I'd like us to build a four-wheel-drive robot mower for people who look after big lawns: schools, hotels, clubs. They have up to 12,000 m² with steep banks and stone edging, and nobody with time to ride a mower. All of it should be cut every second day, working 14 hours a day including charging. Count on 0.9 m/s and 2.4 hours of mowing per charge, at 180 W on average. Cutting height should be set from the phone, at least 25 to 85 mm. It has to climb 35°, get over a 60 mm edge, and turn round without tearing the turf. No buried wire: it must know where it is and notice people and animals.

It lives outside and gets hosed down, so IP66. Keep it within 950 x 750 x 400 mm and 33 kg. One person will drag it about, so there must be a grip that takes its whole weight, 290 N. The emergency stop must survive a 150 N thump and the front a 100 N push. It has to pass EN 50636-2-107, so the blades stop when it's lifted. It drives nose first into the dock we already sell: a tongue 80 wide and 14 thick, its middle 167.5 mm above the ground, with two sprung contacts 30 mm apart, giving 25.2 V and 7 A.

We're planning 12,000 a year, and factory cost has to stay under 1,300 euros. We have our own assembly hall and test bay, plus the suppliers any garden machine maker has: machining, welding, presswork, forging, castings of all sorts, plastics, rubber, extrusions, powder metal, springs, electronics and catalogue parts.

**Design reasoning**

**What the lawn asks for**

The energy for one run is 180 W x 2.4 h = 432 Wh, or 20 Ah at 21.6 V. At 7 A a refill takes about 3 hours, so 14 hours hold three runs with two refills between them, or 7.2 hours of mowing. At 0.9 m/s a 430 mm cut covers 0.43 x 0.9 x 3,600 = 1,390 m²/h. If a quarter goes on overlap and turning, that makes 7,500 m² a day and 15,000 in two. A 300 mm cut would stop at 10,500, so I take 430.

The charging voltage settles the pack: six lithium cells in series at 4.2 V. Four in parallel give 21.6 V and 20 Ah, which is the 432 Wh.

**Holding the bank and sparing the turf**

At 35° the slope pulls back with 290 x sin 35° = 166 N, and soft turf may add 25 N. I put a motor in each hub: 0.55 N m through an 18:1 planetary set, about 9 N m at the wheel. The front tyres have a radius of 102.5 mm and the rear ones 117, so all four push with 330 N. The rear pair alone gives 154 N, which rules out castors in front.

Four fixed wheels that skid round would be cheapest, but they drag every tyre sideways. So the front wheels steer. To turn on the spot, their axles must point at the middle of the rear axle: atan(553/190) = 71° of toe-in on both sides. A tie rod turns both wheels the same way, so each side gets its own motor and a range of 72° in and 45° out. Steering the rear wheels too would add two more drives, and the cost target says no.

The tyre's middle lies 83 mm outside the kingpin, so drive pull tries to steer the wheel. At rated pull this is 88 N x 0.083 m = 7.3 N m, and at peak 14.6. A 2.5 N m gearmotor with a last stage of 14 and 58 teeth holds 9.8 rated and 15.7 peak, and turns 72° in a second. That peak has only 7% in hand before the tyre's scrub is counted, so how far the controller must limit the pull while steering has to be worked out. At peak pull the stainless kingpin carries 176 N x 136 mm = 24 N m where it leaves the knuckle. Counted as a plain 14 mm round with its 6.5 mm bore, that is 93 MPa; half the mower's weight on that wheel makes it about 105 in bending. Steering torque and the notch where the flats end add to this, so its fatigue life is still to be calculated.

The front tyre sweeps a radius of 150 mm round its kingpin, and the guard behind it starts at 154. A tyre of the rear size would sweep 160 and hit it, hence two tyre sizes on one common hub motor. That motor runs at 48,000 a year, which helps the price.

**Four wheels on uneven ground**

A rigid chassis would leave one wheel in the air. Separate suspension in front needs two sets of arms. I use one die-cast axle that rocks ±4° on a lengthwise 12 mm pin, so one front wheel can stand 38 mm above the other. The pin rides in slots. When someone lifts the mower, the axle's 80 N overcome the 32 N of its centring springs; it drops 5 mm, and two magnets leave their Hall switches, which brake the blades. Because the pin is loose up and down, a keel under the axle, held between two pads of the hull, takes the wheels' reaction.

**A wide cut in a short wheelbase**

Only 333 mm lie between front and rear tyres. One 430 mm disc doesn't fit there. Two discs with 216 mm blade circles, one 56 mm ahead of the other, need 272. Their centres are 221 mm apart, so swinging blades pass with 3 mm to spare. Each disc has six pivoting blades and a direct 180 W motor at 2,800 rpm.

The deck hangs on four parallel arms and stays level. A stepper with a Tr8 x 2 screw moves a nut by 35 mm, which sets the cut from 20 to 95 mm. The screw holds without current. The deck only lies on that nut, so ramps on its skirt can lift it over a bump; the skirt reaches 5 mm below the blades and touches first.

**Keeping jets out**

A welded aluminium frame with covers would need many joints sealed by hand. One injection-moulded tub in PP-GF30 is frame and hull in one and carries the drives, deck and head, and the upper body closes it over a foam seal. The pack, sealed on its own, sits in a recess under the rear, with the main board above it in the dry. Screws into the dry room have bonded washers, hub and cutting motors have lip seals and O-rings, and a membrane lets the hull breathe.

Position comes from an RTK satellite receiver, and sight from a front camera with a depth sensor and one camera on each side. A scanning laser would do the same for more money.

**How the pieces are made**

At 12,000 a year moulds pay for nearly all covers: ASA for the orange skins, PC-ABS for housings, glass-filled PP or nylon where loads go. Axle, knuckles, hub shells and motor housings are A380 die castings, machined where bearings, shafts and screws sit. Steering gears are sintered and hardened, blades and lift arms stamped, shafts turned from stainless bar. Motors, reducers, bearings and shaft seals are bought.

**Leads, assembly and service**

The front wheels' 4.5 mm leads leave through hollow axles and kingpins, and get their plugs after threading. The hull's ports for the leads from front and deck are 22 mm wide, so finished plugs pass and slit grommets follow. Hub motors, cutting motors and head are built aside. The rear drives, bumper and front axle go onto the tub, then board, guards, deck and head. The upper body comes on with its controls, plugged in while it hangs above. Wheels and discs go on last. The battery leaves through a hatch below.

**Check against the brief**

- Area: met on paper, 15,000 m² in two days against 12,000.
- Speed: not shown. 0.9 m/s takes the front wheels' 84 rpm, or 1,510 at the motor, whose 80 W at 0.55 N m mean 1,390; its speed at mowing load and low battery must be confirmed.
- Run time: 2.4 h at 180 W takes all 432 Wh of a new pack, so an aged one falls short. The capacity to add for ageing and reserve has to be settled; the average is to be tested in wet grass.
- Cutting height: met, 20 to 95 mm against 25 to 85; the panel board carries the radios for the phone.
- 35° climb: torque met, 330 N against 191. Grip needs a friction of 0.8; to be tested.
- 60 mm edge: the bumper's lowest teeth clear it at 85 mm; climbing, with the deck sliding over the edge, is to be tested.
- Turning: the geometry is met; marks on soft turf are to be tested.
- Finding its way and noticing people: sensors are in place; to be tested.
- Size: met, about 855 x 608 x 351 mm of 950 x 750 x 400 with the wheels straight; while both front wheels swing through 42° they reach 681 wide. Mass: 29.6 kg of 33 as drawn, which leaves 3.4 for the missing brakes, the soft face and any added cells.
- Grip at 290 N: the pull lies 131 mm behind the front edge on which the handle's foot tilts, so each rear screw sees about 570 N, or 5 MPa of shear over 8.7 mm of thread. The mouldings round it are to be tested.
- Stop, 150 N: the button lands on a plate after 3 mm; to be tested.
- Front, 100 N: springs give way at 18 N and the posts stop the bumper after 8 mm; to be tested.
- Dock: the sizes given are met. The throat is 84 x 17 mm round the tongue, with contacts at the given height and pitch. That leaves 1.5 mm above and below, but the tyres' lugs are 10 mm high, so the throat must float or the dock be reset as they wear. The tongue must also reach 59 mm past the bumper's front; its length is a question for the buyer.
- IP66 and EN 50636-2-107: to be tested.
- Cost: not costed; parts and assembly must be priced against the 1,300 euros before moulds are ordered. The moulded hull, one hub motor for all wheels, fixed rear wheels and cameras serve it.

Two needs are missed, and as either could hurt someone, both must be met before release; the other weak spots stay open until their sums and tests are in. There is no parking brake: the drivers short the motors and the controller holds the mower on a slope, so a dead one can creep. The wheels need brakes that close without current, with a hand release for dragging. Steering has no brake either. If all four wheels share the 166 N of a 35° bank, each rear motor has to be held with 166 / 4 x 0.117 / 18 = 0.27 N m. Where such a brake fits in the hub, what keeps the front wheels from swinging and how one hand frees all four have to be worked out. The bumper is a switch and no cushion: at full speed the mower carries 12 J, and its hub rotors, which turn 18 times as fast as the wheels, 16 more. The springs take 0.2, so the controller slows it to 0.07 m/s, which leaves 0.17 J in all, before it touches anything the cameras see. For a child they miss, the bumper needs a soft face that still lets the nose reach the dock's contacts. Those in the nose already lie 59 mm behind the bumper's front, so the length of the dock's tongue decides how thick the face can be; which foam then softens the blow enough has to be found by trial. The model still lacks both the wheel brakes with their hand release and the soft face. The ratings add up to about 45 A, and the controller has to keep the sum under 50. The main board sheds its heat through its copper alone, which needs a hot-day test.

design.py (build123d, millimetres) builds the pieces and their assembly, and ends with product, the parts list, where each made piece names the folder of its shop programs. Part 1 of 5:

FILE: design.py
import math
from functools import cache

from build123d import *

# Four-wheel-drive robot mower. The nose points to -y, +x is its left side, and the origin lies on the ground under the front axle.

# Mouldings
WALL, SHELL, RIB = 3.3, 2.6, 2  # walls of chassis pieces, of covers, of ribs
DRAFT, FINE_DRAFT = 1, 0.6
SEAM = 0.3  # between covers
FAR = 900
BOSS, PILOT, CLEAR, WELL = 8.2, 3.3, 4.6, 10.4  # boss, pilot, clearance hole and counterbore of a 4.2 tapping screw
SMALL_BOSS, SMALL_PILOT = 6, 2.3  # the same for a 2.9 tapping screw
GROMMET_HOLE, GROMMET_BORE, GROMMET_RIM = 22, 18, 26  # every plug passes the hole; the slit grommet follows it
LEAD_IN = 0.6  # at the mouths of seats
SIDES = (1, -1)

# Axles
WHEELBASE, FRONT_R, REAR_R = 553, 102.5, 117

# Tub: its plan at the rim, as (x, y, corner radius)
RIM_Z, RIM_GAP = 200, 1.2
SEAL_GAP, SEAL_SQUEEZE, SEAL_LIP = 3.5, 1.5, 1.3  # the foam seal lies in a rebate, behind a lip of the upper body
BODY_FRONT, BODY_REAR, BODY_X = 40, 638, 213
NICHE_X, NICHE_HALF, NICHE_TOP = 197, 37, 226  # the niche behind each rear wheel
PLAN = [(118, BODY_FRONT, 8), (124, 98, 40), (227, 212, 35), (225, 402, 30), (BODY_X, 440, 30), (BODY_X, BODY_REAR, 7)]
NICHED_PLAN = [*PLAN[:-1], (BODY_X, WHEELBASE - NICHE_HALF, 7), (NICHE_X, WHEELBASE - NICHE_HALF, 3), (NICHE_X, WHEELBASE + NICHE_HALF, 3), (BODY_X, WHEELBASE + NICHE_HALF, 7), PLAN[-1]]
REAR_FLOOR, FRONT_FLOOR, SHELF = 62, 86, 147
RAKE = ((BODY_REAR, 135), (606, REAR_FLOOR))
BAY_FRONT, BAY_REAR, BAY_CORNER, BAY_BULGE = 139, 434, 148, (196, 168, 448)  # the deck's bay
DOME_X, DOME_FRONT, DOME_REAR, DOME_FLAT, DOME_TOP, DOME_EAVE = 158, 217, 431, 62, 236, 206  # over the cutting motors
PROW, PROW_TOP, PROW_FLOOR = [(80, -128, 14), (92, -60, 30), (92, 60, 0)], 135.8, 90
PIVOT_Z, PIVOT_D, UPRIGHT_Y, FRONT_WALL = 167, 12, -62, 3  # the front axle rocks here
AXLE_DROP, NUT_WELL = 5, (16.4, 42.4, 60, 176.4)  # its pin drops in slots when the mower is lifted; the pin's nut rides in a well outside the hull: width, from, to, top
LIFT_MAGNET, LIFT_SENSOR, GROUND_SENSOR_AT = (16, 163), (43, 165), (-145, 590)  # x and z of each magnet; y and z of its Hall switch
NOSE_POSTS, GUIDE_POSTS, POST_D = [(30, -106), (66, -80)], [(76, -44)], 14.8
AXLE_SPRING, BUFFER, BUFFER_SEAT = (60, 0), (76, 20), 141.6
CROSS_WALL_Y, CROSS_WALL_TOP = UPRIGHT_Y - 1.2, PROW_TOP - 1  # it ties the upright to the prow's sides, against the pull of one front wheel
PROW_DRAINS, PROW_DRAIN_D = [AXLE_SPRING, *((44, CROSS_WALL_Y + s * 12) for s in SIDES)], 8  # in each spring's seat, and on both sides of the cross wall
BUMPER_SPRING_X, BUMPER_SPRING_Z, BUMPER_SPRING_D, BUMPER_SEAT = 52, 130, 11, PROW[0][1] - 0.3
BODY_SCREWS = [(92, 74, 218, FRONT_FLOOR), (152, 152, 206, SHELF), (196, 318, 204, SHELF), (190, 458, 206, REAR_FLOOR), (184, 618, 214, REAR_FLOOR), (50, 620, 214, REAR_FLOOR)]  # x, y, top, foot
GUARD_SCREWS = [(202, 256), (202, 378)]
PACK, PACK_Y = (142, 100, 86), 530  # battery, 6 x 4 cells of size 21700
PACK_ROOF = REAR_FLOOR + PACK[2] + 3
HATCH_SCREWS = [(88, PACK_Y - 40), (88, PACK_Y + 40)]
MAIN_BOARD, MAIN_BOARD_Z, MAIN_SCREWS = (250, 150), PACK_ROOF + 15, [(67.5, PACK_Y - 22), (67.5, PACK_Y + 40)]
MOUNT_PITCH, MOUNT_PORT = 48, 24  # the rear motors' four screws and cable port
PANEL_SCREWS = [(140, 184), (112, 146)]  # x, z
AXLE_PORT, HEAD_PORT, DECK_PORT, PACK_PORT = (70, 184.5), (40, 184.5), (40, 248), (0, PACK_Y + 30)  # for the leads
TUB_RIBS = [(34, 41, 34, 141, FRONT_FLOOR, 140), (66, 41, 66, 141, FRONT_FLOOR, 140), (0, 104, 66.5, 104, FRONT_FLOOR, 140), (34, 138, 34, 219, SHELF, 180), (96, 138, 96, 219, SHELF, 180), *((150, y, 235, y, SHELF, 190) for y in (240, 284, 350)),
            (70, 490, 220, 490, REAR_FLOOR, 132), (70, WHEELBASE, 200, WHEELBASE, REAR_FLOOR, 100), *((x, 446, x, y, REAR_FLOOR, top) for x, y, top in ((40, 478, MAIN_BOARD_Z), (94, 490.5, MAIN_BOARD_Z), (140, 490.5, 132), (190, 490.5, 132))),
            (50, 578, 50, 640, REAR_FLOOR, 132), (120, 590, 120, 640, REAR_FLOOR, 125)]  # on each side: from, to, foot, top
LIFT_Y, STEPPER, STEPPER_PITCH, STEPPER_PILOT, BRACKET_SCREWS = 350, (42.3, 34), 31, 22, [(12, 316), (12, 400)]  # NEMA 17
STEPPER_CHAMFER, STEPPER_GAP, STEPPER_SQUEEZE = 4.5, 2, 0.3

# Spine: its top rises toward the tail
SPINE_Z, SPINE_SLOPE, RIDGE_DEPTH = 282, 6, 38
SPINE = Plane((0, 0, SPINE_Z), x_dir=(1, 0, 0), z_dir=(0, -math.sin(math.radians(SPINE_SLOPE)), math.cos(math.radians(SPINE_SLOPE))))
SILL_Z, SILL_RISE, BAND = 241, 0.062, 17  # its lower edge at y = 0, and the hatched band above that edge
FLANK = ((101, 156, 268), (112, 477, 288), (80, 176, 296))
CROWN_X, CROWN_DROP, SPINE_ROUND = 56, 3, 6
SPINE_FRONT, SPINE_REAR, TAIL_END = -38, 603, 662
TAIL_SEAM = [(478, 240), (478, 289), (SPINE_REAR, 338), (SPINE_REAR, 380)]
SPINE_SCREWS = [(72, 112), (74, 290), (72, 468)]
HATCH_PITCH = 7
LOUVRE_X, LOUVRE_END, LOUVRE_DEPTH, LOUVRES = 55, 98, 4, 10
SCOOP = (158, 214)
CONSOLE_X, CONSOLE, CONSOLE_DEPTH = 68, (225, 434, 460), 4.5  # the sunken control field: its start, its deepest line, its end
POD_X, POD, POD_TOP = 49, (220, 335), 2
SCREEN_Y, SCREEN, SCREEN_GLASS, GLASS_T = 295, (71, 54), (88, 70), 1.1  # 3.5 inch
KEY_Y, KEY, KEY_PITCH, KEYS = 238, (17, 14), 21, 4
LAMP_Y, LAMP = 197, (102, 8)
STOP_Y, STOP, STOP_TOP = 370, (88, 43), 11
STOP_COLLAR, STOP_SEAT, STOP_TRAVEL, STOP_SPRING_X, STOP_PEG_X = -10, -17, 3, 18, 32
STOP_PLATE, STOP_RIB, STOP_SCREW, MAGNET_SUNK = (122, 30, 2.4), 8, (54, STOP_Y), 0.3
RAIN_AT, RAIN = (-16, 412), (30, 13)
PANEL_BOARD, PANEL_BOARD_Y, PANEL_BOARD_TOP = (122, 150), 261, -17
PANEL_BOARD_SCREWS = [(55, 212), (55, 262), (55, 322)]
PANEL_ROOM, PANEL_WALL, PANEL_GASKET = (130, 158), 2.2, 6  # the dry room round that board
PANEL_PORT, SOUNDER_PORT, STOP_PORT, SPRUE_PAD = (0, 214), (-10, 150), (36, 412), (-60, 484, 296)

# Upper body
HUMP_FOOT = [(119.5, 30, 0), (126, 97, 40), (231, 210, 35), (229, 420, 40), (165, 507, 8)]
HUMP_TOP = [(111.5, 30, 0), (114, 108, 200), (119, 190, 200), (126, 440, 200), (128, 503, 8)]
CREASE_Z, VALLEY_Z, VALLEY_X = 207, 236, (86, 122)
SHOULDER = ((122, 650, 253), (157, 650, 251), (213, 650, 237))
SHOULDER_FALL, SHOULDER_FRONT = 0.04, (478, 430)
PANEL_BOSSES = [(152, 222, 235), (200, 305, 222), (168, 425, 241)]
TAIL_SCREWS, TAIL_RIBS, TAIL_RIB_DEPTH = [(50, 524), (50, 546)], (12, 37, 63), 16  # the ribs take the handle's pull into the rear wall

# Tail handle
TAIL_UNDER = ((520, 268), (TAIL_END, 338))
PEDESTAL_X, PEDESTAL_FRONT, PEDESTAL_BACK = 77, 508, ((560, VALLEY_Z), (606, 322))
PEDESTAL_DRAINS, PEDESTAL_DRAIN_D, PEDESTAL_GUTTER = (518.5, 535, 551.5), 5, (8, 1.5)  # y of a drain in each bay; width and depth of the gutter under them
GRIP_SLOT, HANDLE_SIDE = (62, 607, 630), ((121, 508), (82, TAIL_END))

# Rear panel
REAR_END, REAR_CORNER = (122, 667), (208, 651)
REAR_SLOT, REAR_PLATE = (195, 217, 220.5), (94, 131, 189)
REAR_GLOSS = [(98, 193, 4), (126, 163, 6), (150, 163, 6), (197, 177, 4), (197, 209, 2)]
REAR_CHIN = ((REAR_END[1], 128), (658, 82), (640, REAR_FLOOR))

# Side panel: rows of (front corner, rear corner, how far the edges curl in)
PANEL_ROWS = [((121, 140, 250.5), (135, 484, 278), 1), ((124, 129, 252.5), (139, 494, 281), 3), ((130, 126, 251.5), (147, 499, 280), 4), ((138, 132, 249.5), (156, 495, 277), 4),
              ((238, 236, 229), (238, 420, 245), 4), ((248, 244, 225), (248, 413, 241), 4), ((255, 244, 218), (255, 408, 234), 4), ((260, 244, 209), (260, 404, 223), 3),
              ((295, 224, 120), (296, 364, 121), 0), ((299, 221, 107), (300, 358, 107), 0), ((300, 212, 85), (301, 347, 83), 0), ((300.2, 216, 80), (301.2, 341, 78), 0)]
PANEL_BEVEL = 10

# Deck guard
GUARD_PLAN, GUARD_INNER = ((183, 154), (289, 198), (290, 398), (214, 430)), 184
GUARD_FOOT, GUARD_KNEE, GUARD_EAVE, GUARD_STEP = 72, 108, 137, 14
GUARD_LAND = 0.8  # where the skirt runs out against the tub
COMB_TOP, COMB_PITCH, COMB_GAP, COMBS = 101, 23, 15, 4

# Nose
NOSE_FLOOR, NOSE_TOP, NOSE_REAR, TUNNEL_Z, TUNNEL_Y = 142, 237.5, 38.5, 203, -64
NOSE_SIDE = ((86, -149, NOSE_TOP), (112, NOSE_REAR, NOSE_TOP), (77.5, -137, NOSE_FLOOR))
COWL_SCREWS, COWL_SEAT = [(54, -104, NOSE_FLOOR), (72, -53, TUNNEL_Z)], 248
BUMP_MAGNET, BUMP_MAGNET_TOP, BUMP_SENSOR = (0, -108), NOSE_FLOOR - 0.9, (0, -111)
CHEEK, CHEEK_SEAM = ((-160, 220), (-20, 232)), (1.8, 0.9)  # the seam above each cheek: its ends, its width and depth

# Bezel
FACE = ((-142, 143), (-155, 231), (-143, 322))  # its front, as (y, z)
BEZEL, BEZEL_DEPTH = [(76, 143, 4), (86.5, 230, 8), (56.5, 321.5, 6)], 7
VISOR, VISOR_Y, VISOR_KNEE = [(75, 233, 3), (49.5, 314, 4)], -140.5, 277
VISOR_PLATE, VISOR_SCOOP = [(70, 235.5, 2), (43, 274, 2)], [(57, 237, 0), (47, 246, 2)]
WINDOW, WINDOW_FRAME = [(46, 280, 3), (43, 311, 3)], (1.4, 1.6)
EYE_Z, EYES = 296, ((-16, 17), (8, 9), (24, 6))  # camera, depth receiver and emitter: x, diameter
CAMERA_SCREW_X, CAMERA_Y = 37, -128
DOCK_MOUTH, DOCK_THROAT, DOCK_Y, CONTACT = (68, 151, 180), (42, 159, 176), -123, (15, 167.5)
DOCK_GUIDE = (46, 62, 162, 169)  # a slot on each side of the throat
BEZEL_TAB, BEZEL_TAB_Z = (41, -114), 258

# Cowl: the tower, its camera pods and the wings
TOWER_SIDE = ((87.5, -154, 238), (60.5, -143, 322), (92, -42, 268))
TOWER_REAR = ((-40, 250), (-48, 335))
POD_FACE, POD_Z = ((105, -89), (93.5, -49)), (303, 284)
POD_NOSE = (63, -136, 322)
SIDE_WINDOW, SIDE_EYE_Z = (33, 27), 319
WING_TOP = ((92, -42, 270), (89, -135, 265), (199, -18, 258))
WING_EDGE = ((116, -131, 237), (214, -71, 233), (221, -7, 239))
WING_TIP, WING_ROUND, WING_END = (191, -73, 255), 3.5, -9
WING_BLEND = ((-133, 1), (-123, 9), (-56, 9), (-47, 1))  # along the wing's root: y and radius
STRIP = [(0, 0), (83, 0), (75, 13), (2, 13)]
LEDGE_Z, LEDGE_FRONT, LEDGE_PORT = 274, -122, (0, -101)  # the floor inside the head
CAP_SCREWS, CAP_SEAT = [(44, -84)], 314

# Head cap
CAP_UNDER, CAP_TOP, CAP_RISE = ((60, 323), (105, 337)), ((54, 337), (100, 347)), 0.07
CAP_PLAN = ((60, -144), (107, -92), (96, -43))

# Heat sink and vision board
SINK_Y, SINK_T, FINS, FIN_PITCH, FIN_T = -57, 3, 11, 11.5, 3.4
SINK_SCREW, SINK_FOOT = (51.75, 291), (22, -66)
SINK_THREAD, SINK_DRILL = 5.4, 6.2  # the board's screw holes are blind, since the fins stand in the rain
VISION_BOARD, VISION_Z, VISION_GAP = (118, 38), 301, 5
VISION_COVER = ((123.4, 43), -76, 35, -90.4)  # its size and front; half width and front of the bay for the leads

# Bumper: rows of (x, rear y, front y, bottom, ridge, top, y where the top starts to fall)
BUMPER_ROWS = [(160, -157, -185, 97, 120, 142, -167), (184, -161, -184, 97, 120, 145, -168), (228, -158, -181, 98, 121, 145, -165), (291, -141, -166, 102, 120, 142, -149), (301, -139, -156, 106, 120, 138, -146)]
BUMPER_TOOTH, BUMPER_LIP = (60, 78, 125, 85), 91
BUMPER_PLATE, BUMPER_PLATE_Z, BUMPER_SKIRT, BUMPER_TRAVEL = [(61.5, -170, 0), (104, -120, 10), (104, -74, 20), (123, -46, 8), (108, -22, 6)], 136, 121, 8
BUMPER_YAW, STAKE_LIP = 3, (0.9, 0.6)

# Wheels. Each is built on its axis, z outward, with z = 0 at the hub motor's inner end
HUB_X, WHEEL_FACE = 236, 67
FRONT_WHEEL = dict(tip=FRONT_R, inner=7, barrel=86, ring=76, cap=50, screws=41, rows=36)
REAR_WHEEL = dict(tip=REAR_R, inner=-7, barrel=98, ring=87, cap=57.5, screws=48, rows=40)
WHEEL_TURN = (63, 82, 47, 63)  # where the screws stand: front left, front right, rear left, rear right
LUG_HEIGHT, LUG_ROOT, LUG_TIP, LUG_BRIDGE = 10, 8.5, 3.5, 4
WHEEL_SCREWS, WEB_Z, CAP_SEAT_Z, NOTCH_DEPTH, NOTCH_HALF, TAB_PLAY, TYRE_KEYS = 5, 55, 62.5, 13, 16, 0.5, 10
TYRE_LIP, TYRE_KEY, TYRE_STRETCH = 3, (8, 2), 1.2  # the tyre's lip hooks behind the rim's inner edge, and its keyways end on the keys, so it walks neither way

# Hub motor: outer-rotor motor and planetary reducer on a fixed axle
AXLE_D, AXLE_FLATS, CARRIER_FLATS, AXLE_BORE, AXLE_END_D = 12, 10.2, 10.14, 5.5, 10
AXLE_Z = dict(tip=-31, relief=-24, flats=-22, sleeve=-2, shoulder=-1.4, lead=13, collar=15.5, stator=23, gears=38, carrier=44, journal=52, end=60)
COLLAR_D, RELIEF_D, SLEEVE_BORE, HUB_LEAD, LEAD_SLOT = 16, 8.7, 12.05, 4.5, (15.5, 22.5, 5)
HUB_BORE, HUB_FLANGE, HUB_SPLIT, HUB_FLOOR, GEAR_SEAT, GEAR_SHOULDER = 89, 107, 6, 36, 68, 50
HUB_SCREW_R, HUB_SCREWS, HUB_BOSS_D, HUB_END = 49.5, 6, 32, 63
O_RING_STEP, O_RING_DEPTH = 91.3, 2.1
HUB_CIRCLE, WHEEL_THREAD, WHEEL_DRILL, CAP_INSERT = FRONT_WHEEL["screws"], 10.5, 13, (6, 8)
REDUCER_MODULE, RING_TEETH, SUN_TEETH, PLANETS = 0.5, 120, (32, 40), 4  # the first carrier turns the second sun; the second carrier stands, and the ring turns the wheel
WHEEL_RATIO = (1 + RING_TEETH / SUN_TEETH[0]) * (1 + RING_TEETH / SUN_TEETH[1]) - 1
B6000, B6001, B6003, B608, B6801 = (10, 26, 8), (12, 28, 8), (17, 35, 10), (8, 22, 7), (12, 21, 5)  # bore, outside, width; all with rubber seals
HUB_SEAL, KINGPIN_SEAL, SPINDLE_SEAL = (15, 24, 7), (20, 35, 7), (12, 19, 5)
INNER_BEARING_Z, ROTOR_BEARING_Z = AXLE_Z["collar"] - B6001[2], 28
ROTOR_JOURNAL = B6801[0] - 0.03  # a slip fit for the standing inner rings of the rotor's 6801 bearings, which the sun gear covers

# Rear motor mount
MOUNT_SIZE, MOUNT_T, MOUNT_O_RING, MOUNT_GROOVE_DEPTH = 64, 6.5, (38, 2), 1.5

# Front axle and steering
KINGPIN_X, TOE_IN, TOE_OUT, ROCK = 190, 72, 45, 4
BEAM_LOW, BEAM_TOP, BEAM_WALL = 155, 180, 3.6
BEAM_PLAN = [(108, -58, 10), (171, -47, 4), (176, -39.6, 3), (229, -35, 20), (229, 35, 20)]
BOX_PLAN, BOX_EAVE, BOX_TOP = [(119, -42, 6), (228, -33, 19), (228, 34, 19), (119, 34, 6)], 214, 220
BOX_SCREWS, BOX_SEAT, BOX_PORT = [(161, 24), (150, -28.8)], 196, (-21.4, 196)
GASKET_T, GASKET_GAP = 3, 2  # foam
PIVOT_FACES, PIVOT_PAD, KEEL_Z, KEEL_PLAY = (-60.5, 38.5), (14, 24), 101, 0.25  # the keel runs between two pads of the tub, and takes the wheels' torque
KEEL_STOP = (10, 26, 7)  # on each side of the keel's rear end, to back the buffers up: its length, its rib's, and how far it reaches up the keel
BUSH = (12, 14, 20, 1, 6.5)  # bore, outside, flange, flange's thickness, length
KINGPIN_Z = dict(foot=120, knuckle=136, bearing=147, gear=157, upper=171, clip=179, top=188)
KINGPIN_FLATS, KINGPIN_BORE, KINGPIN_BOSS_Z, CLIP_GROOVE = 14, 6.5, 138.5, (11.5, 1.1)
MODULE, PINION_TEETH, SECTOR_TEETH, GEAR_Z, MOTOR_SHAFT = 1, 14, 58, (161, 170.5), (8, 7)
SECTOR_HUB, PINION_PLAY, PINION_SHIFT = 22, 0.1, 0.2  # the sector's teeth are shifted in by as much
TOE_OUT_STOP = (37, 24, 28)  # a rib from the bridge's outer post: the angle that it spans, its inner and outer radius
STEER_MOTOR_X = -MODULE * (PINION_TEETH + SECTOR_TEETH) / 2  # from the kingpin
STEER_MOTOR, STEER_PILOT, STEER_SCREW_Y = (36, 42), 22, 14
BRIDGE_T, BRIDGE_TOP, BRIDGE_POSTS, READER_SCREWS = 4, 181.5, [(27, 0), (-57, 16), (-57, -16)], [(-15, 10.5), (-15, -10.5)]

# Knuckle, built on the kingpin at the height of the wheel's axle
BARREL_D, BARREL_END, BARREL_BORE, NECK_D, KNUCKLE_SCREW_Z, KNUCKLE_PAD = 43, -62, 37, 25, 26.5, 15

# Deck and lift
CUT_HEIGHT, CUT_RANGE = 60, (20, 95)
DISCS = [(107, 267), (-107, 323)]  # one ahead of the other, so that their swaths overlap and swinging blades stay 3 apart; 430 wide in all
DECK_R, DECK_Z, DECK_SKIRT, DECK_DRAFT, DECK_TOWER = 116, 27, -5, 1.5, (26.7, 13, 8)  # from the blades' plane; the tower's half width, half length, and height over its upper pin
DECK_COMB, DECK_SLOTS, DECK_RAMPS, RAMP = (18, 8, 13), 20, 15, 10  # in the skirt's front: pitch, gap and height of the slots for the grass; ramps lift the deck over a bump
ARM_LENGTH, ARM_W, ARM_T, ARM_X, ARM_Y, ARM_Z = 115, 16, 3, 26.5, 410, (145, 180)
ARM_TIE, ARM_TIE_Y, ARM_HOLE = (12, 1.5), ARM_Y - 88, 6.25  # a tube joins each pair of arms; their holes allow for the welding jig
DECK_PIN_Y = ARM_Y - ARM_LENGTH
PIN_D, CLIP_D, CLIP_T, PIN_END, SPRING_X = 6, 5, 0.7, 2.4, 40
CLIP_X = ARM_X + ARM_T + 0.2
STOP_PIN, STOP_PIN_LENGTH = (LIFT_Y + 9, ARM_Z[1]), 65  # it passes through the slider and the slots of bracket and upper arms
HOOK_Z, DECK_RIB_Y = 116, 7
BRACKET_T, BRACKET_X, BRACKET_Y, BRACKET_FOOT = 2, 26, (308, 422), 135
LEAD_SCREW, LEAD_NUT = (8, 2, 100), (16, 12)  # Tr8 x 2, and its square nut
NUT_STOP, NUT_STOP_THREAD = (3.2, 9, 0.8), 8  # a large washer, screwed to the lead screw's tip, keeps the nut on it
SLIDER, SLIDER_POCKET, HOME_MAGNET_Y = (24, 10), 44, -3  # width and height of its head; the nut stays in the pocket over the whole stroke
RELIEF_SPRING = dict(wire=1, outer=12, active_coils=54, free_length=76, fitted_length=math.hypot(ARM_LENGTH, ARM_Z[1] - HOOK_Z) - CLIP_D)

# Cutting unit, built on its axis with z = 0 under the blades
BLADE, BLADE_EYE, BLADE_BEVEL, BLADES, BLADE_R = (35, 18, 0.7), (8, 5.2), 15, 6, 80.5
BLADE_SCREW = dict(head=10, high=2.2, shoulder=5, grip=1, thread=4, length=6)
BLADE_RELIEF = (3, 0.9)  # under its shoulder
DISC_R, DISC_FLAT, DISC_CROWN, DISC_T, DISC_SCREW_R, DISC_SCREWS = 92, 50, 20, 2.8, 11.5, 3
SPINDLE_Z = dict(tip=5, relief=13.5, flats=15, hub=21, lower=33, upper=63)
SPINDLE_D, SPINDLE_FLATS, SPINDLE_SLEEVE_BORE, ROTOR_SEAT, DISC_HUB_R = 8, 6.5, 8.05, 10, 17
FLATS_RUN_ON, STATOR_SHRINK = 1, 0.09  # the flats end above the hub; the stator is shrunk in, and stays tight to 170 deg C
CUTTER_STATOR, CUTTER_FLANGE, CUTTER_R, CUTTER_SCREW_R, CUTTER_TOP, CUTTER_PORT = (60, 45, 59), (61, 66, 69), 44, 39, 74, (21, 7)
CUTTER_O_RING, CUTTER_GROOVE = (64, 1.5), (2.1, 1.15)
WAVE_WASHER, SLIDING_PLAY = (17.8, 21.6, 0.3, 1.2), 0.02  # it presses on the upper bearing, which slides in the cap: bore, outside, thickness, working height

# Springs
AXLE_COIL = dict(wire=2, outer=24, active_coils=9, free_length=89, fitted_length=BEAM_TOP - BEAM_WALL - PROW_FLOOR - WALL)
BUMPER_COIL = dict(wire=1, outer=BUMPER_SPRING_D, active_coils=8, free_length=37, fitted_length=29)
STOP_COIL = dict(wire=0.6, outer=7, active_coils=10, free_length=32, fitted_length=STOP_TOP - 2.2 - STOP_SEAT)

# Controls and contacts
KEY_TOP = 4.5
KEY_WEB, KEY_SQUEEZE, TACT_HEIGHT, MAGNET, MAGNET_GRIP = 1.4, 0.25, 5, (6, 3), 0.12
CONTACT_HEAD, CONTACT_STUD = (10, 2.5), (4, 10)
CONTACT_NUT = (4, 7, 3.2)  # one holds the contact in the bezel, and a second clamps the lead's ring terminal against the first

# Boards and their connectors
MAIN_BOARD_T, BOARD_T, BOARD_PORT = 2, 1.6, 26
MOTORS, CHANNEL_PITCH = ("left rear wheel", "left front wheel", "left disc", "left steering", "lift", "right steering", "right disc", "right front wheel", "right rear wheel"), 27
MICRO_FIT, NANO_FIT, MEGA_FIT = ("Micro-Fit 3.0", 3, 3.7, 9.9, 8.5), ("Nano-Fit", 2.5, 1, 8.8, 4), ("Mega-Fit", 5.7, 1.1, 14.8, 23)  # pitch, length beyond the pins, height, amperes a pin
CONNECTORS = {"wheel": (MICRO_FIT, 4, 2), "steering": (MICRO_FIT, 5, 2), "disc": (MICRO_FIT, 6, 2), "lift": (MICRO_FIT, 2, 2), "dock": (MICRO_FIT, 1, 2), "power": (MEGA_FIT, 3, 2),
              "head": (NANO_FIT, 4, 2), "panel": (NANO_FIT, 3, 2), "home": (NANO_FIT, 3, 1), "pack": (NANO_FIT, 5, 1), "stop": (NANO_FIT, 6, 1), "sensor": (NANO_FIT, 7, 1)}  # columns and rows: each kind of lead has its own size
MEGA_FIT_PIN, MEGA_FIT_PEG = 1.8, (10.87, -3.18, 3)  # the holes for the Molex 76829 socket
SOCKET_Y, PLUG_BODY = PACK_Y - 63, 8
MAIN_SOCKETS = {**{name: (CHANNEL_PITCH * (len(MOTORS) // 2 - k), SOCKET_Y) for k, name in enumerate(MOTORS)},
                **{name: (x, PACK_Y + y) for name, x, y in (("power", -42, 36), ("pack", 28, 24), ("dock", 48, 42), ("head", 88, 44), ("home", 84, 28), ("panel", -88, 44), ("stop", -88, 28), ("sensor", -72, 58))}}
PLUG_HEIGHT, LANE_Z = 4.2, 246  # of the small plugs; of the leads over the dome
PANEL_PLUGS = {"main": PANEL_PORT, "display": (30, 318), "sounder": (-18, 214), "satellites": (9, 250), "mobile": (-9, 250)}  # under the panel board, but for the display's
VISION_PLUGS = {"main": (0, -11), "front": (0, 10), "left": (-30, 11), "right": (30, 11), "left lamp": (-24, -11), "right lamp": (24, -11)}  # on the vision board's front

# Bought parts
TAPPING_HEADS = {4.2: (8, 3.5), 2.9: (5.5, 2.4)}
CAP_HEADS = {3: (5.5, 3, 2.5), 4: (7, 4, 3), 5: (8.5, 5, 4)}
BUTTON_HEADS = {3: (5.7, 1.65, 2), 4: (7.6, 2.2, 2.5), 5: (9.5, 2.75, 3)}
M3_WASHER, M6_WASHER, M10_WASHER, SEALING_WASHERS, SEALING_T = (3.2, 7, 0.5), (6.4, 12, 1.6), (10.5, 20, 2), {4: (4.9, 8.6), 5: (5.7, 10)}, 1
PIVOT_SCREW = dict(shoulder=110, thread=16, head=(18, 9))  # ISO 7379
PACK_PLUG = dict(nose=(20, 10), flange=(32, 2), thread=(25, 9), nut=(30, 4))
GROUND_SENSOR = dict(flange=(20, 2), thread=(14, 28), nut=(19, 4))
THIN_PANEL, MOTOR_GROMMET = 2.4, dict(bore=4.5, neck=CUTTER_PORT[1], rim=10, panel=CUTTER_FLANGE[2] - CUTTER_FLANGE[1])
HUB_STATOR, HUB_ROTOR, HUB_POLES = (21, 38, 14, 26), (38.5, 43.5, 13, 34), 18  # inner and outer radius, from and to
BUFFER_SIZE, BUFFER_THREAD, HALL_SWITCH, ANTENNA, ANTENNA_AT, SOUNDER, SOUNDER_AT = (15, 8), 5.5, (14, 10, 6), (56, 10), (0, 455), (40, 5.5), (-45, 150)
VENT, VENT_HOLE, VENT_AT = (19, 0.3), 8, (45, 150)  # the hull breathes through a membrane under the spine
DISPLAY, SIDE_CAMERA, PROCESSOR, FOAM = (77, 62, 3.5), (18, 18, 8), (17, 17, 2.4), (20, 80)

UP, DOWN, FRONT, BACK = (0, 0, 1), (0, 0, -1), (0, -1, 0), (0, 1, 0)


def both(half):
    """A closed outline from its left half."""
    return [*half, *[(-p[0], *p[1:]) for p in half[::-1]]]


def pairs(spots):
    return [(s * p[0], *p[1:]) for p in spots for s in SIDES]


def polar(radius, count, start=0):
    return [(radius * math.cos(a), radius * math.sin(a)) for a in (math.radians(start + k * 360 / count) for k in range(count))]


def oblong(x0, x1, y0, y1, r=0):
    return [(x0, y0, r), (x1, y0, r), (x1, y1, r), (x0, y1, r)]


def lean(height, draft):
    return abs(height) * math.tan(math.radians(draft))


def inset(points, d):
    """Corners (x, y, radius) of an outline that is drawn in by d."""
    at = [Vector(p[0], p[1]) for p in points]
    way = math.copysign(1, sum(a.cross(b).Z for a, b in zip(at, at[1:] + at[:1])))
    out = []
    for k, p in enumerate(at):
        a, b = (p - at[k - 1]).normalized(), (at[(k + 1) % len(at)] - p).normalized()
        q = p + Vector(-a.Y - b.Y, a.X + b.X) * (way * d / (1 + a.dot(b)))
        r = points[k][2] if len(points[k]) > 2 else 0
        out.append((q.X, q.Y, r and max(r - d * math.copysign(1, way * a.cross(b).Z), 0.4)))
    return out


def ring(points):
    """The edges of a closed line through corners (x, y, z, radius)."""
    at, corners, edges = [Vector(*p[:3]) for p in points], [], []
    for k, p in enumerate(at):
        r = points[k][3] if len(points[k]) > 3 else 0
        a, b = (at[k - 1] - p).normalized(), (at[(k + 1) % len(at)] - p).normalized()
        half = math.radians(a.get_angle(b)) / 2
        corners.append((p + a * (r / math.tan(half)), p + (a + b).normalized() * (r / math.sin(half) - r), p + b * (r / math.tan(half))) if r else (p,))
    for corner, following in zip(corners, corners[1:] + corners[:1]):
        edges += [Edge.make_three_point_arc(*corner)] if len(corner) > 1 else []
        edges.append(Edge.make_line(corner[-1], following[0]))
    return edges


def span(a, b):
    """The flat, conical or ruled face between two edges."""
    p, q, r, s = a @ 0, a @ 1, b @ 1, b @ 0
    if a.geom_type == GeomType.LINE and abs((q - p).cross(s - p).normalized().dot(r - p)) < 1e-7:
        return Face(Wire.make_polygon([p, q, r, s]))
    if a.geom_type == GeomType.CIRCLE and (b.arc_center - a.arc_center).cross(a.normal()).length < 1e-7 and ((a % 0) - (b % 0)).length < 1e-7:
        return Face.revolve(Edge.make_line(p, s), math.degrees(a.length / a.radius), Axis(a.arc_center, (p - a.arc_center).cross(a % 0)))
    return Face.make_surface_from_curves(a, b)


def skin(rings):
    """A ruled loft through rings of corners."""
    rings = [ring(r) for r in rings]
    return Solid(Shell([Face(Wire(rings[0])), Face(Wire(rings[-1])), *(span(a, b) for one, other in zip(rings, rings[1:]) for a, b in zip(one, other))]))


def level(points, z, d=0):
    return [(x, y, z, r) for x, y, r in inset(points, d)]


def prism(points, z0, z1, draft=0, d=0, at=Plane.XY):
    """An outline, drawn in by d, extruded from z0 to z1; it narrows by the draft on its way."""
    return at.location * skin([level(points, z0, d), level(points, z1, d + lean(z1 - z0, draft))])


def slab(x0, x1, y0, y1, z0, z1):
    return Solid.make_box(abs(x1 - x0), abs(y1 - y0), abs(z1 - z0), Plane((min(x0, x1), min(y0, y1), min(z0, z1))))


def peg(x, y, tip, root, d, draft=FINE_DRAFT, at=Plane.XY):
    """A round of diameter d at its tip, which grows by the draft toward its root."""
    base = Plane((x, y, tip), z_dir=(0, 0, root - tip))
    return at.location * (Solid.make_cone(d / 2, d / 2 + lean(root - tip, draft), abs(root - tip), base) if draft else Solid.make_cylinder(d / 2, abs(root - tip), base))


def hole(x, y, z0, z1, d, at=Plane.XY):
    return peg(x, y, z0, z1, d, 0, at)


def boss(x, y, tip, root, d=BOSS, pilot=PILOT, at=Plane.XY):
    """A cored boss for a tapping screw."""
    return peg(x, y, tip, root, d, at=at) - peg(x, y, tip, root, pilot, -0.5, at)


def tower(x, y, top, foot, bore=WELL):
    """A hollow post whose top carries a screw's head inside it: its outside, and its counterbore with the clearance hole."""
    return peg(x, y, top, foot, bore + 2 * RIB + 0.4), peg(x, y, top - WALL, foot - 1, bore) + hole(x, y, top - WALL, top + 1, CLEAR)


def web(x0, y0, x1, y1, foot, top, t=2.6):
    """An upright rib between two points."""
    return prism(oblong(0, math.hypot(x1 - x0, y1 - y0), -t / 2, t / 2), foot, top, 0.5, at=Plane((x0, y0, 0), x_dir=(x1 - x0, y1 - y0, 0), z_dir=(0, 0, 1)))


def turned(profile):
    """A solid of revolution about z through (radius, z)."""
    return Solid.revolve(Face(Wire.make_polygon([(r, 0, z) for r, z in profile])), 360, Axis.Z)


def through(a, b, c, inside):
    """The plane through three points, facing away from a point inside."""
    a, normal = Vector(a), (Vector(b) - Vector(a)).cross(Vector(c) - Vector(a))
    return Plane(a, z_dir=normal * math.copysign(1, normal.dot(a - Vector(inside))))


def facing(way, distance):
    """A plane square to an axis: facing("-y", 40) lies at y = 40 and faces the front."""
    axis = Vector(*(float(way[1] == n) for n in "xyz"))
    return Plane(axis * distance, z_dir=axis * (1 if way[0] == "+" else -1))


def flipped(plane):
    return Plane((-plane.origin.X, plane.origin.Y, plane.origin.Z), z_dir=(-plane.z_dir.X, plane.z_dir.Y, plane.z_dir.Z))


def under(solid, plane, gap=0):
    return solid.split(plane.offset(-gap), Keep.BOTTOM)


def facets(planes, d=0, r=0, symmetric=True):
    """A block that is cut by planes, drawn in by d, with its edges rounded to r."""
    solid = slab(-FAR, FAR, -FAR, FAR, -FAR, FAR)
    for plane in [*planes, *(flipped(p) for p in planes if symmetric and abs(p.z_dir.X) > 1e-6)]:
        solid = under(solid, plane, max(d, r))
    return solid.offset_3d([], r - d) if r > d else solid


def mirrored(piece):
    with BuildPart() as other:
        add(piece.mirror(Plane.YZ))
    return other.part


def across(points, y0, y1, draft=0, d=0):
    """An outline in (x, z), extruded from y0 to y1."""
    return prism(points, -y0, -y1, draft, d, Plane.XZ)


def along_y(x, z, y0, y1, d, draft=0):
    return peg(x, z, -y0, -y1, d, draft, Plane.XZ)


def along_x(y, z, x0, x1, d):
    return hole(y, z, x0, x1, d, Plane.YZ)


def sideways(points, half=FAR):
    """An outline in (y, z), extruded to both sides."""
    return prism(points, -half, half, at=Plane.YZ)


def sill(y):
    return SILL_Z + SILL_RISE * y


def sill_plane(lift=0):
    return through((0, 0, sill(0) + lift), (1, 0, sill(0) + lift), (0, 100, sill(100) + lift), (0, 0, 0))


def raked(points, inside):
    """The plane across the mower through two points (y, z)."""
    (y0, z0), (y1, z1) = points
    return through((0, y0, z0), (1, y0, z0), (0, y1, z1), inside)


def tub_wall(at_rim, z, way):
    """Where a drafted wall of the tub, which faces that way, lies at the height z."""
    return at_rim - way * lean(RIM_Z - z, FINE_DRAFT)


def dome(d):
    """The room over the cutting motors, grown by d."""
    roof = [through((DOME_X, 0, DOME_EAVE), (DOME_X, 1, DOME_EAVE), (DOME_FLAT, 0, DOME_TOP), (0, 0, 0)), facing("+z", DOME_TOP)]
    return prism(oblong(-DOME_X, DOME_X, DOME_FRONT, DOME_REAR, 20), SHELF - 5, DOME_TOP + 10, DRAFT, -d) & facets(roof, -d)


def tub_body(d):
    """The tub's outside, or with d the room in it."""
    body = under(prism(both(NICHED_PLAN), RIM_Z + d, REAR_FLOOR + d, FINE_DRAFT, d), raked(RAKE, (0, 0, 300)), d)
    bay = prism(both([(BAY_CORNER, BAY_FRONT), (BAY_CORNER + 60, BAY_FRONT - 54), (400, BAY_FRONT - 54), (400, BAY_REAR), (BAY_BULGE[0], BAY_REAR), BAY_BULGE[1:]]), SHELF + d, 40, -DRAFT, -d)
    chin = slab(-400, 400, 0, BAY_FRONT + 20, 40, FRONT_FLOOR + d)
    pack = prism(oblong(-PACK[0] / 2, PACK[0] / 2, PACK_Y - PACK[1] / 2, PACK_Y + PACK[1] / 2, 6), PACK_ROOF + d, 40, -DRAFT, -d - 0.5)
    return (body if d else body + dome(WALL)).cut(bay, chin).cut(dome(d), pack)


def prow():
    """The prow's outside, continued to the height of the rim."""
    return prism(both(PROW), RIM_Z, PROW_FLOOR, DRAFT, -lean(RIM_Z - PROW_TOP, DRAFT)) - slab(-FAR, FAR, BODY_FRONT + 2, FAR, 0, FAR)


def tub_towers():
    body = [tower(x, y, top, foot, WELL if top - foot < 100 else 13) for x, y, top, foot in pairs(BODY_SCREWS)]
    return [(under(outer, raked(RAKE, (0, 0, 300))), bore) for outer, bore in body] + [tower(x, y, top, PROW_FLOOR) for spots, top in ((NOSE_POSTS + GUIDE_POSTS, NOSE_FLOOR), ([BUFFER], BUFFER_SEAT)) for x, y in pairs(spots)]


def blind_bosses():
    """Their outsides and their bores, which open downward. The last is the well of the pivot's nut."""
    wide, front, rear, top = NUT_WELL
    well = prism(oblong(-wide / 2 - SHELL, wide / 2 + SHELL, front, rear + SHELL), top + SHELL, FRONT_FLOOR + 1, -0.5), prism(oblong(-wide / 2, wide / 2, front, rear), top, FRONT_FLOOR - 1, -0.5)
    return [*((peg(x, y, z + 17, z + 1, BOSS), peg(x, y, z, z + 15, PILOT, -0.5)) for spots, z in ((GUARD_SCREWS, SHELF), (HATCH_SCREWS, REAR_FLOOR)) for x, y in pairs(spots)), well]


def switch_wells():
    """Beside the nut's well, as outside and core. A lift switch is pressed into the top of each, down to a ledge."""
    (y, z), (long, wide, thick) = LIFT_SENSOR, HALL_SWITCH
    seats = [oblong(x - wide / 2, x + wide / 2, y, y + thick) for x, _ in pairs([LIFT_MAGNET])]
    return [(prism(seat, z + long / 2, FRONT_FLOOR + 1, -0.5, -1.7), prism(seat, RIM_Z, z - long / 2, d=0.05) + prism(seat, z - long / 2, FRONT_FLOOR + WALL, 0.5, 0.45)) for seat in seats]


def mount_spots():
    return [(WHEELBASE + a * MOUNT_PITCH / 2, REAR_R + b * MOUNT_PITCH / 2) for a in SIDES for b in SIDES]


def stepper_spots():
    return [(a * STEPPER_PITCH / 2, LIFT_Y + b * STEPPER_PITCH / 2) for a in SIDES for b in SIDES]


def stepper_outline():
    a, b = STEPPER[0] / 2, STEPPER[0] / 2 - STEPPER_CHAMFER
    return both([(b, LIFT_Y - a), (a, LIFT_Y - b), (a, LIFT_Y + b), (b, LIFT_Y + a)])


def keel_stops():
    """Each is a short wall with a rib behind it. The keel lands on it as the buffer gives, and so the steering covers stay clear of the wings."""
    (long, rib, high), rear = KEEL_STOP, PIVOT_FACES[1]
    x = PIVOT_PAD[0] - lean(BEAM_TOP - KEEL_Z, FINE_DRAFT) + lean(PIVOT_Z - KEEL_Z, ROCK) + 0.05
    plan = [(x, rear + 2), (x, rear - long), (x + rib, rear - long), (x + rib, rear - long + SHELL), (x + WALL, rear - long + SHELL), (x + WALL, rear + 2)]
    return [prism([(s * a, b) for a, b in plan], KEEL_Z + high, PROW_FLOOR + 1, -0.5) for s in SIDES]

def tub_side_holes():
    """What the four side cores form: front, rear, left, right."""
    r = PIVOT_D / 2
    front = [across(oblong(-r - 0.1, r + 0.1, PIVOT_Z - AXLE_DROP - r, PIVOT_Z + r, r), -200, BODY_FRONT + 8), *(along_y(x, z, -200, BODY_FRONT + 8, GROMMET_HOLE) for x, z in (*pairs([AXLE_PORT]), HEAD_PORT))]
    rear = [along_y(x, z, BODY_REAR - 9, BODY_REAR + 40, CLEAR) for x, z in pairs(PANEL_SCREWS)]
    return [front, rear, *([along_x(y, z, s * (NICHE_X - 8), s * 270, d) for y, z, d in [(WHEELBASE, REAR_R, MOUNT_PORT), *((y, z, 5.5) for y, z in mount_spots())]] for s in SIDES)]


def make_tub():
    front = facets([raked(((BODY_FRONT, RIM_Z), (BODY_FRONT - lean(RIM_Z, 0.5), 0)), (0, 100, 0))])  # the wall behind the prow thickens toward its root
    with BuildPart() as tub:
        add(tub_body(0))
        add(prow().cut(prism(both(PROW), PROW_TOP + 1, PROW_FLOOR + WALL, DRAFT, WALL) - front, slab(-FAR, FAR, -FAR, FAR, PROW_TOP, RIM_Z + 1) - front))
        add(tub_body(WALL), mode=Mode.SUBTRACT)
        add(prism(oblong(-PROW[2][0] - 1, PROW[2][0] + 1, BODY_FRONT + FRONT_WALL, BODY_FRONT + 20), RIM_Z, FRONT_FLOOR + WALL, 0.5), mode=Mode.SUBTRACT)
        add([web(s * x0 - s * (x0 == 0), y0, s * x1, y1, foot, top) & room for room in [tub_body(WALL - 1.5)] for x0, y0, x1, y1, foot, top in TUB_RIBS for s in SIDES])
        # the upright, its gussets and the cross wall carry the front end of the axle's pin
        add(prism(oblong(-24, 24, UPRIGHT_Y - 3.25, UPRIGHT_Y + 0.8), PROW_FLOOR + 1, PIVOT_Z + 16, 0.5))
        add([under(prism(oblong(x - 1.4, x + 1.4, UPRIGHT_Y - 26, UPRIGHT_Y - 1.8), PROW_FLOOR + 1, PIVOT_Z, 0.5), raked(((UPRIGHT_Y - 26, 100), (UPRIGHT_Y - 3, PIVOT_Z - 2)), (0, 0, 0))) for x in (-17, 17)])
        add(web(-PROW[1][0], CROSS_WALL_Y, PROW[1][0], CROSS_WALL_Y, PROW_FLOOR + 1, CROSS_WALL_TOP) & prism(both(PROW), PROW_TOP, PROW_FLOOR, DRAFT, WALL / 2))
        add([slab(-20, 20, face + s * KEEL_PLAY, face + s * 2, PROW_FLOOR + 1, KEEL_Z + 7) for face, s in zip(PIVOT_FACES, (-1, 1))])  # the keel's pads
        add(keel_stops())
        for x, in pairs([(BUMPER_SPRING_X,)]):  # a shelf and a seat for each bumper spring
            add([slab(x - 4, x + 4, BUMPER_SEAT - 18, BUMPER_SEAT + 2, BUMPER_SPRING_Z - 8, BUMPER_SPRING_Z - BUMPER_SPRING_D / 2), prism(oblong(x - 6, x + 6, BUMPER_SEAT, BUMPER_SEAT + 2), BUMPER_SPRING_Z - 8, PROW_TOP, FINE_DRAFT)])
        add([peg(x, y, PROW_FLOOR + 9, PROW_FLOOR + 1, 17) - peg(x, y, PROW_FLOOR + WALL, PROW_FLOOR + 10, 13) for x, y in pairs([AXLE_SPRING])])
        add([outer for outer, _ in tub_towers() + blind_bosses() + switch_wells()])
        add([boss(x, y, MAIN_BOARD_Z, PACK_ROOF + WALL, SMALL_BOSS, SMALL_PILOT) for x, y in pairs(MAIN_SCREWS)])
        add([bore for _, bore in tub_towers() + blind_bosses() + switch_wells()], mode=Mode.SUBTRACT)
        add([hole(x, y, DOME_TOP - 1, DOME_TOP + 4, d) for x, y, d in [*((*p, 4.5) for p in pairs(BRACKET_SCREWS)), *((*p, GROMMET_HOLE) for p in pairs([DECK_PORT]))]], mode=Mode.SUBTRACT)
        add(prism(stepper_outline(), DOME_TOP - 1, DOME_TOP + 4, d=-STEPPER_GAP), mode=Mode.SUBTRACT)
        add([hole(*PACK_PORT, PACK_ROOF - 1, PACK_ROOF + 4, PACK_PLUG["thread"][0] + 0.2), hole(*GROUND_SENSOR_AT, REAR_FLOOR - 1, REAR_FLOOR + 4, GROUND_SENSOR["thread"][0] + 0.2),
             *(hole(x, y, PROW_FLOOR - 1, PROW_FLOOR + 4, PROW_DRAIN_D) for x, y in pairs(PROW_DRAINS))], mode=Mode.SUBTRACT)
        add([pin for core in tub_side_holes() for pin in core], mode=Mode.SUBTRACT)
    return tub.part


def make_body_seal():
    """It lies on the tub's rim, with a lip inside it."""
    plan, top = both(NICHED_PLAN), RIM_Z + SEAL_GAP
    with BuildPart() as seal:
        add(prism(plan, top, RIM_Z - SEAL_SQUEEZE, DRAFT, SEAL_LIP + 0.1))
        add(prism(plan, top, RIM_Z - SEAL_SQUEEZE - 0.5, DRAFT, WALL + 0.1))
        add(prism(plan, top + 1, RIM_Z - 4, -DRAFT, WALL + 3.4), mode=Mode.SUBTRACT)
    return seal.part


def make_lift_motor_seal():
    """It is pushed over the motor, into the gap between this and the dome."""
    with BuildPart() as seal:
        add([prism(stepper_outline(), DOME_TOP + WALL, DOME_TOP + 0.5, DRAFT, -STEPPER_GAP - STEPPER_SQUEEZE), prism(stepper_outline(), DOME_TOP + WALL, DOME_TOP + WALL + RIB, DRAFT, -2 * STEPPER_GAP)])
        add(prism(stepper_outline(), DOME_TOP, DOME_TOP + 9, d=0.1), mode=Mode.SUBTRACT)
    return seal.part


def hatch_plan():
    return oblong(-HATCH_SCREWS[0][0] - 9, HATCH_SCREWS[0][0] + 9, PACK_Y - PACK[1] / 2 - 9, PACK_Y + PACK[1] / 2 + 9, 10)


def make_battery_hatch():
    with BuildPart() as hatch:
        add(prism(hatch_plan(), REAR_FLOOR, REAR_FLOOR - WALL, 3))
        add(prism(oblong(-PACK[0] / 2, PACK[0] / 2, PACK_Y - PACK[1] / 2, PACK_Y + PACK[1] / 2, 6), REAR_FLOOR, REAR_FLOOR + 5, DRAFT, -1.8))
        add(prism(oblong(-PACK[0] / 2, PACK[0] / 2, PACK_Y - PACK[1] / 2, PACK_Y + PACK[1] / 2, 6), REAR_FLOOR, REAR_FLOOR + 6, -DRAFT, -0.2), mode=Mode.SUBTRACT)
        add([hole(x, y, REAR_FLOOR - 4, REAR_FLOOR + 1, CLEAR) for x, y in pairs(HATCH_SCREWS)], mode=Mode.SUBTRACT)
    return hatch.part


def shoulder_planes(fall):
    (a, b, c), inside = SHOULDER, (100, 600, 0)
    return [through(p, q, (p[0], p[1] - 100, p[2] - 100 * fall), inside) for p, q in ((a, b), (b, c))]


def valley(d, y0, y1, fall=0):
    """The trough under the tail."""
    (x0, x1), top = VALLEY_X, SHOULDER[0][2]
    section = inset(both([(x0, VALLEY_Z), (x0 + 4 * (x1 - x0), VALLEY_Z + 4 * (top - VALLEY_Z))]), -d)
    return skin([[(x, y, z - drop) for x, z, _ in section] for y, drop in ((y0, 0), (y1, fall * (y1 - y0)))])


@cache
def upper_body(d):
    """The upper body's outside, or with d the room in it."""
    hump = skin([level(both(HUMP_FOOT), RIM_Z - 9, d), level(both(HUMP_FOOT), CREASE_Z - 0.9 * d, d), [(x, y, sill(y) - d, r) for x, y, r in inset(both(HUMP_TOP), d)]])
    ridge = under(SPINE.location * prism(oblong(-88, 88, 56, 488, 12), -RIDGE_DEPTH - d, -75, -8, d), Plane(sill_plane(-8).origin, z_dir=-sill_plane().z_dir))
    front = raked(((SHOULDER_FRONT[0], 244), (SHOULDER_FRONT[1], 222)), (0, 600, 0)), through((BODY_X, SHOULDER_FRONT[0], 230), (BODY_X, SHOULDER_FRONT[1], 210), (150, SHOULDER_FRONT[0], 246), (0, 600, 0))
    box = facets([*shoulder_planes(SHOULDER_FALL), front[1], facing("-y", 420), facing("+y", 700), facing("+x", 240), facing("-z", 150)], d, 8) - valley(d, 400, 720)
    return hump.fuse(ridge, box) & prism(both(NICHED_PLAN if d else PLAN), RIM_Z + RIM_GAP - d, 320, FINE_DRAFT, d)


def make_upper_body():
    with BuildPart() as upper:
        add(upper_body(0))
        ribs = [web(s * x, PEDESTAL_FRONT - 7, s * x, BODY_REAR, 280, VALLEY_Z - WALL - TAIL_RIB_DEPTH, 3) for x in TAIL_RIBS for s in SIDES]
        add(upper_body(WALL).cut(*ribs, *(boss(x, y, top, 270) for x, y, top, _ in pairs(BODY_SCREWS))), mode=Mode.SUBTRACT)
        for s in SIDES:  # the niches, with their mouths
            add(prism(oblong(s * NICHE_X, s * (BODY_X + 9), WHEELBASE - NICHE_HALF, WHEELBASE + NICHE_HALF, 3), RIM_Z, NICHE_TOP + 20, FINE_DRAFT) & facets([*shoulder_planes(SHOULDER_FALL), facing("+x", BODY_X)], WALL), mode=Mode.SUBTRACT)
            add(prism([(WHEELBASE - NICHE_HALF + 0.5, RIM_Z - 9, 0), (WHEELBASE + NICHE_HALF - 0.5, RIM_Z - 9, 0), (WHEELBASE + NICHE_HALF - 2, NICHE_TOP, 7), (WHEELBASE - NICHE_HALF + 2, NICHE_TOP, 7)], s * (BODY_X - 6), s * (BODY_X + 6), at=Plane.YZ), mode=Mode.SUBTRACT)
        for x, y, z in pairs(PANEL_BOSSES):  # level seats for the side panels
            add([peg(x, y, z - 8, z + 20, WELL + 2 * RIB + 0.6) & upper_body(0), peg(x, y, z + 5, z - 12, WELL + 2 * RIB + 0.6) - upper_body(WALL - 1)])
            add([peg(x, y, z, z + 14, WELL), peg(x, y, z - WALL, z - 16, WELL), hole(x, y, z - 4, z + 1, CLEAR)], mode=Mode.SUBTRACT)
        add(peg(*SPRUE_PAD, SPRUE_PAD[2] - 3, 7.5, 5))
        holes = [(x, y, CLEAR + 0.4) for x, y in pairs(SPINE_SCREWS)] + [(*port, GROMMET_HOLE) for port in (PANEL_PORT, SOUNDER_PORT, STOP_PORT)] + [(*VENT_AT, VENT_HOLE)]
        for x, y, d in holes:
            at = SPINE.from_local_coords((x, y, -RIDGE_DEPTH - WALL / 2))
            add(hole(at.X, at.Y, at.Z - 4, at.Z + 4, d), mode=Mode.SUBTRACT)
        add([hole(x, y, VALLEY_Z - 4, VALLEY_Z + 1, CLEAR) for x, y in pairs(TAIL_SCREWS)], mode=Mode.SUBTRACT)
        add(prism(both(NICHED_PLAN), RIM_Z, RIM_Z + SEAL_GAP, DRAFT, SEAL_LIP), mode=Mode.SUBTRACT)
    return upper.part


@cache
def spine_hull(d):
    """Spine and handle as one body."""
    top = lambda x, y, z: SPINE.from_local_coords((x, y, z))
    inside = (0, 300, 260)
    crown = through(top(CROWN_X, 0, 0), top(CROWN_X, 100, 0), top(80, 0, -CROWN_DROP), inside)
    return facets([SPINE, crown, through(*FLANK, inside), facing("-y", -90), raked(((TAIL_END, 345), (TAIL_END + 1, 300)), inside), facing("-z", 200)], d, SPINE_ROUND)


def console(d):
    """The sunken control field, or with d what its wall takes from the room."""
    start, deep, end = CONSOLE
    floor = raked(((start, 0), (deep, -CONSOLE_DEPTH)), (0, 0, 99))
    ramp = raked(((deep, -CONSOLE_DEPTH), (end, 0)), (0, 0, 99))
    corner = through((CONSOLE_X - 14, deep, -CONSOLE_DEPTH), (CONSOLE_X, deep - 14, -CONSOLE_DEPTH), (CONSOLE_X + 4, end - 14, 0), (0, 300, 9))
    side = through((CONSOLE_X, 0, -CONSOLE_DEPTH), (CONSOLE_X, 1, -CONSOLE_DEPTH), (CONSOLE_X + 5, 0, 0), (0, 0, 0))
    return facets([floor, ramp, corner, side, facing("+z", 12), facing("-y", start - 60)], -d)


def key_spots():
    return [((k - (KEYS - 1) / 2) * KEY_PITCH, KEY_Y) for k in range(KEYS)]


def centred(x, y, size, r):
    return oblong(x - size[0] / 2, x + size[0] / 2, y - size[1] / 2, y + size[1] / 2, r)


def flank_recess(corners, front, rear):
    """Four corners (y, z) on the spine's left flank, sunk along the mould's pull by so much at their front and rear."""
    flank = through(*FLANK, (0, 300, 260))
    at = [SPINE.to_local_coords(flank.intersect(Axis((0, y, z), (1, 0, 0)))) for y, z in corners]
    floor = through(*(p - Vector(0, 0, drop) for p, drop in ((at[0], front), (at[1], rear), (at[3], front))), (200, 0, 400))
    return under(prism([(p.X, p.Y) for p in at], -80, 10), floor)


def panel_room():
    return centred(0, PANEL_BOARD_Y, PANEL_ROOM, 6)


def make_panel_gasket():
    """Built on the ridge. The wall round the panel board presses into it."""
    with BuildPart() as gasket:
        add(prism(panel_room(), 0, GASKET_T, d=(PANEL_WALL - PANEL_GASKET) / 2))
        add(prism(panel_room(), 0, GASKET_T, d=(PANEL_WALL + PANEL_GASKET) / 2), mode=Mode.SUBTRACT)
    return gasket.part
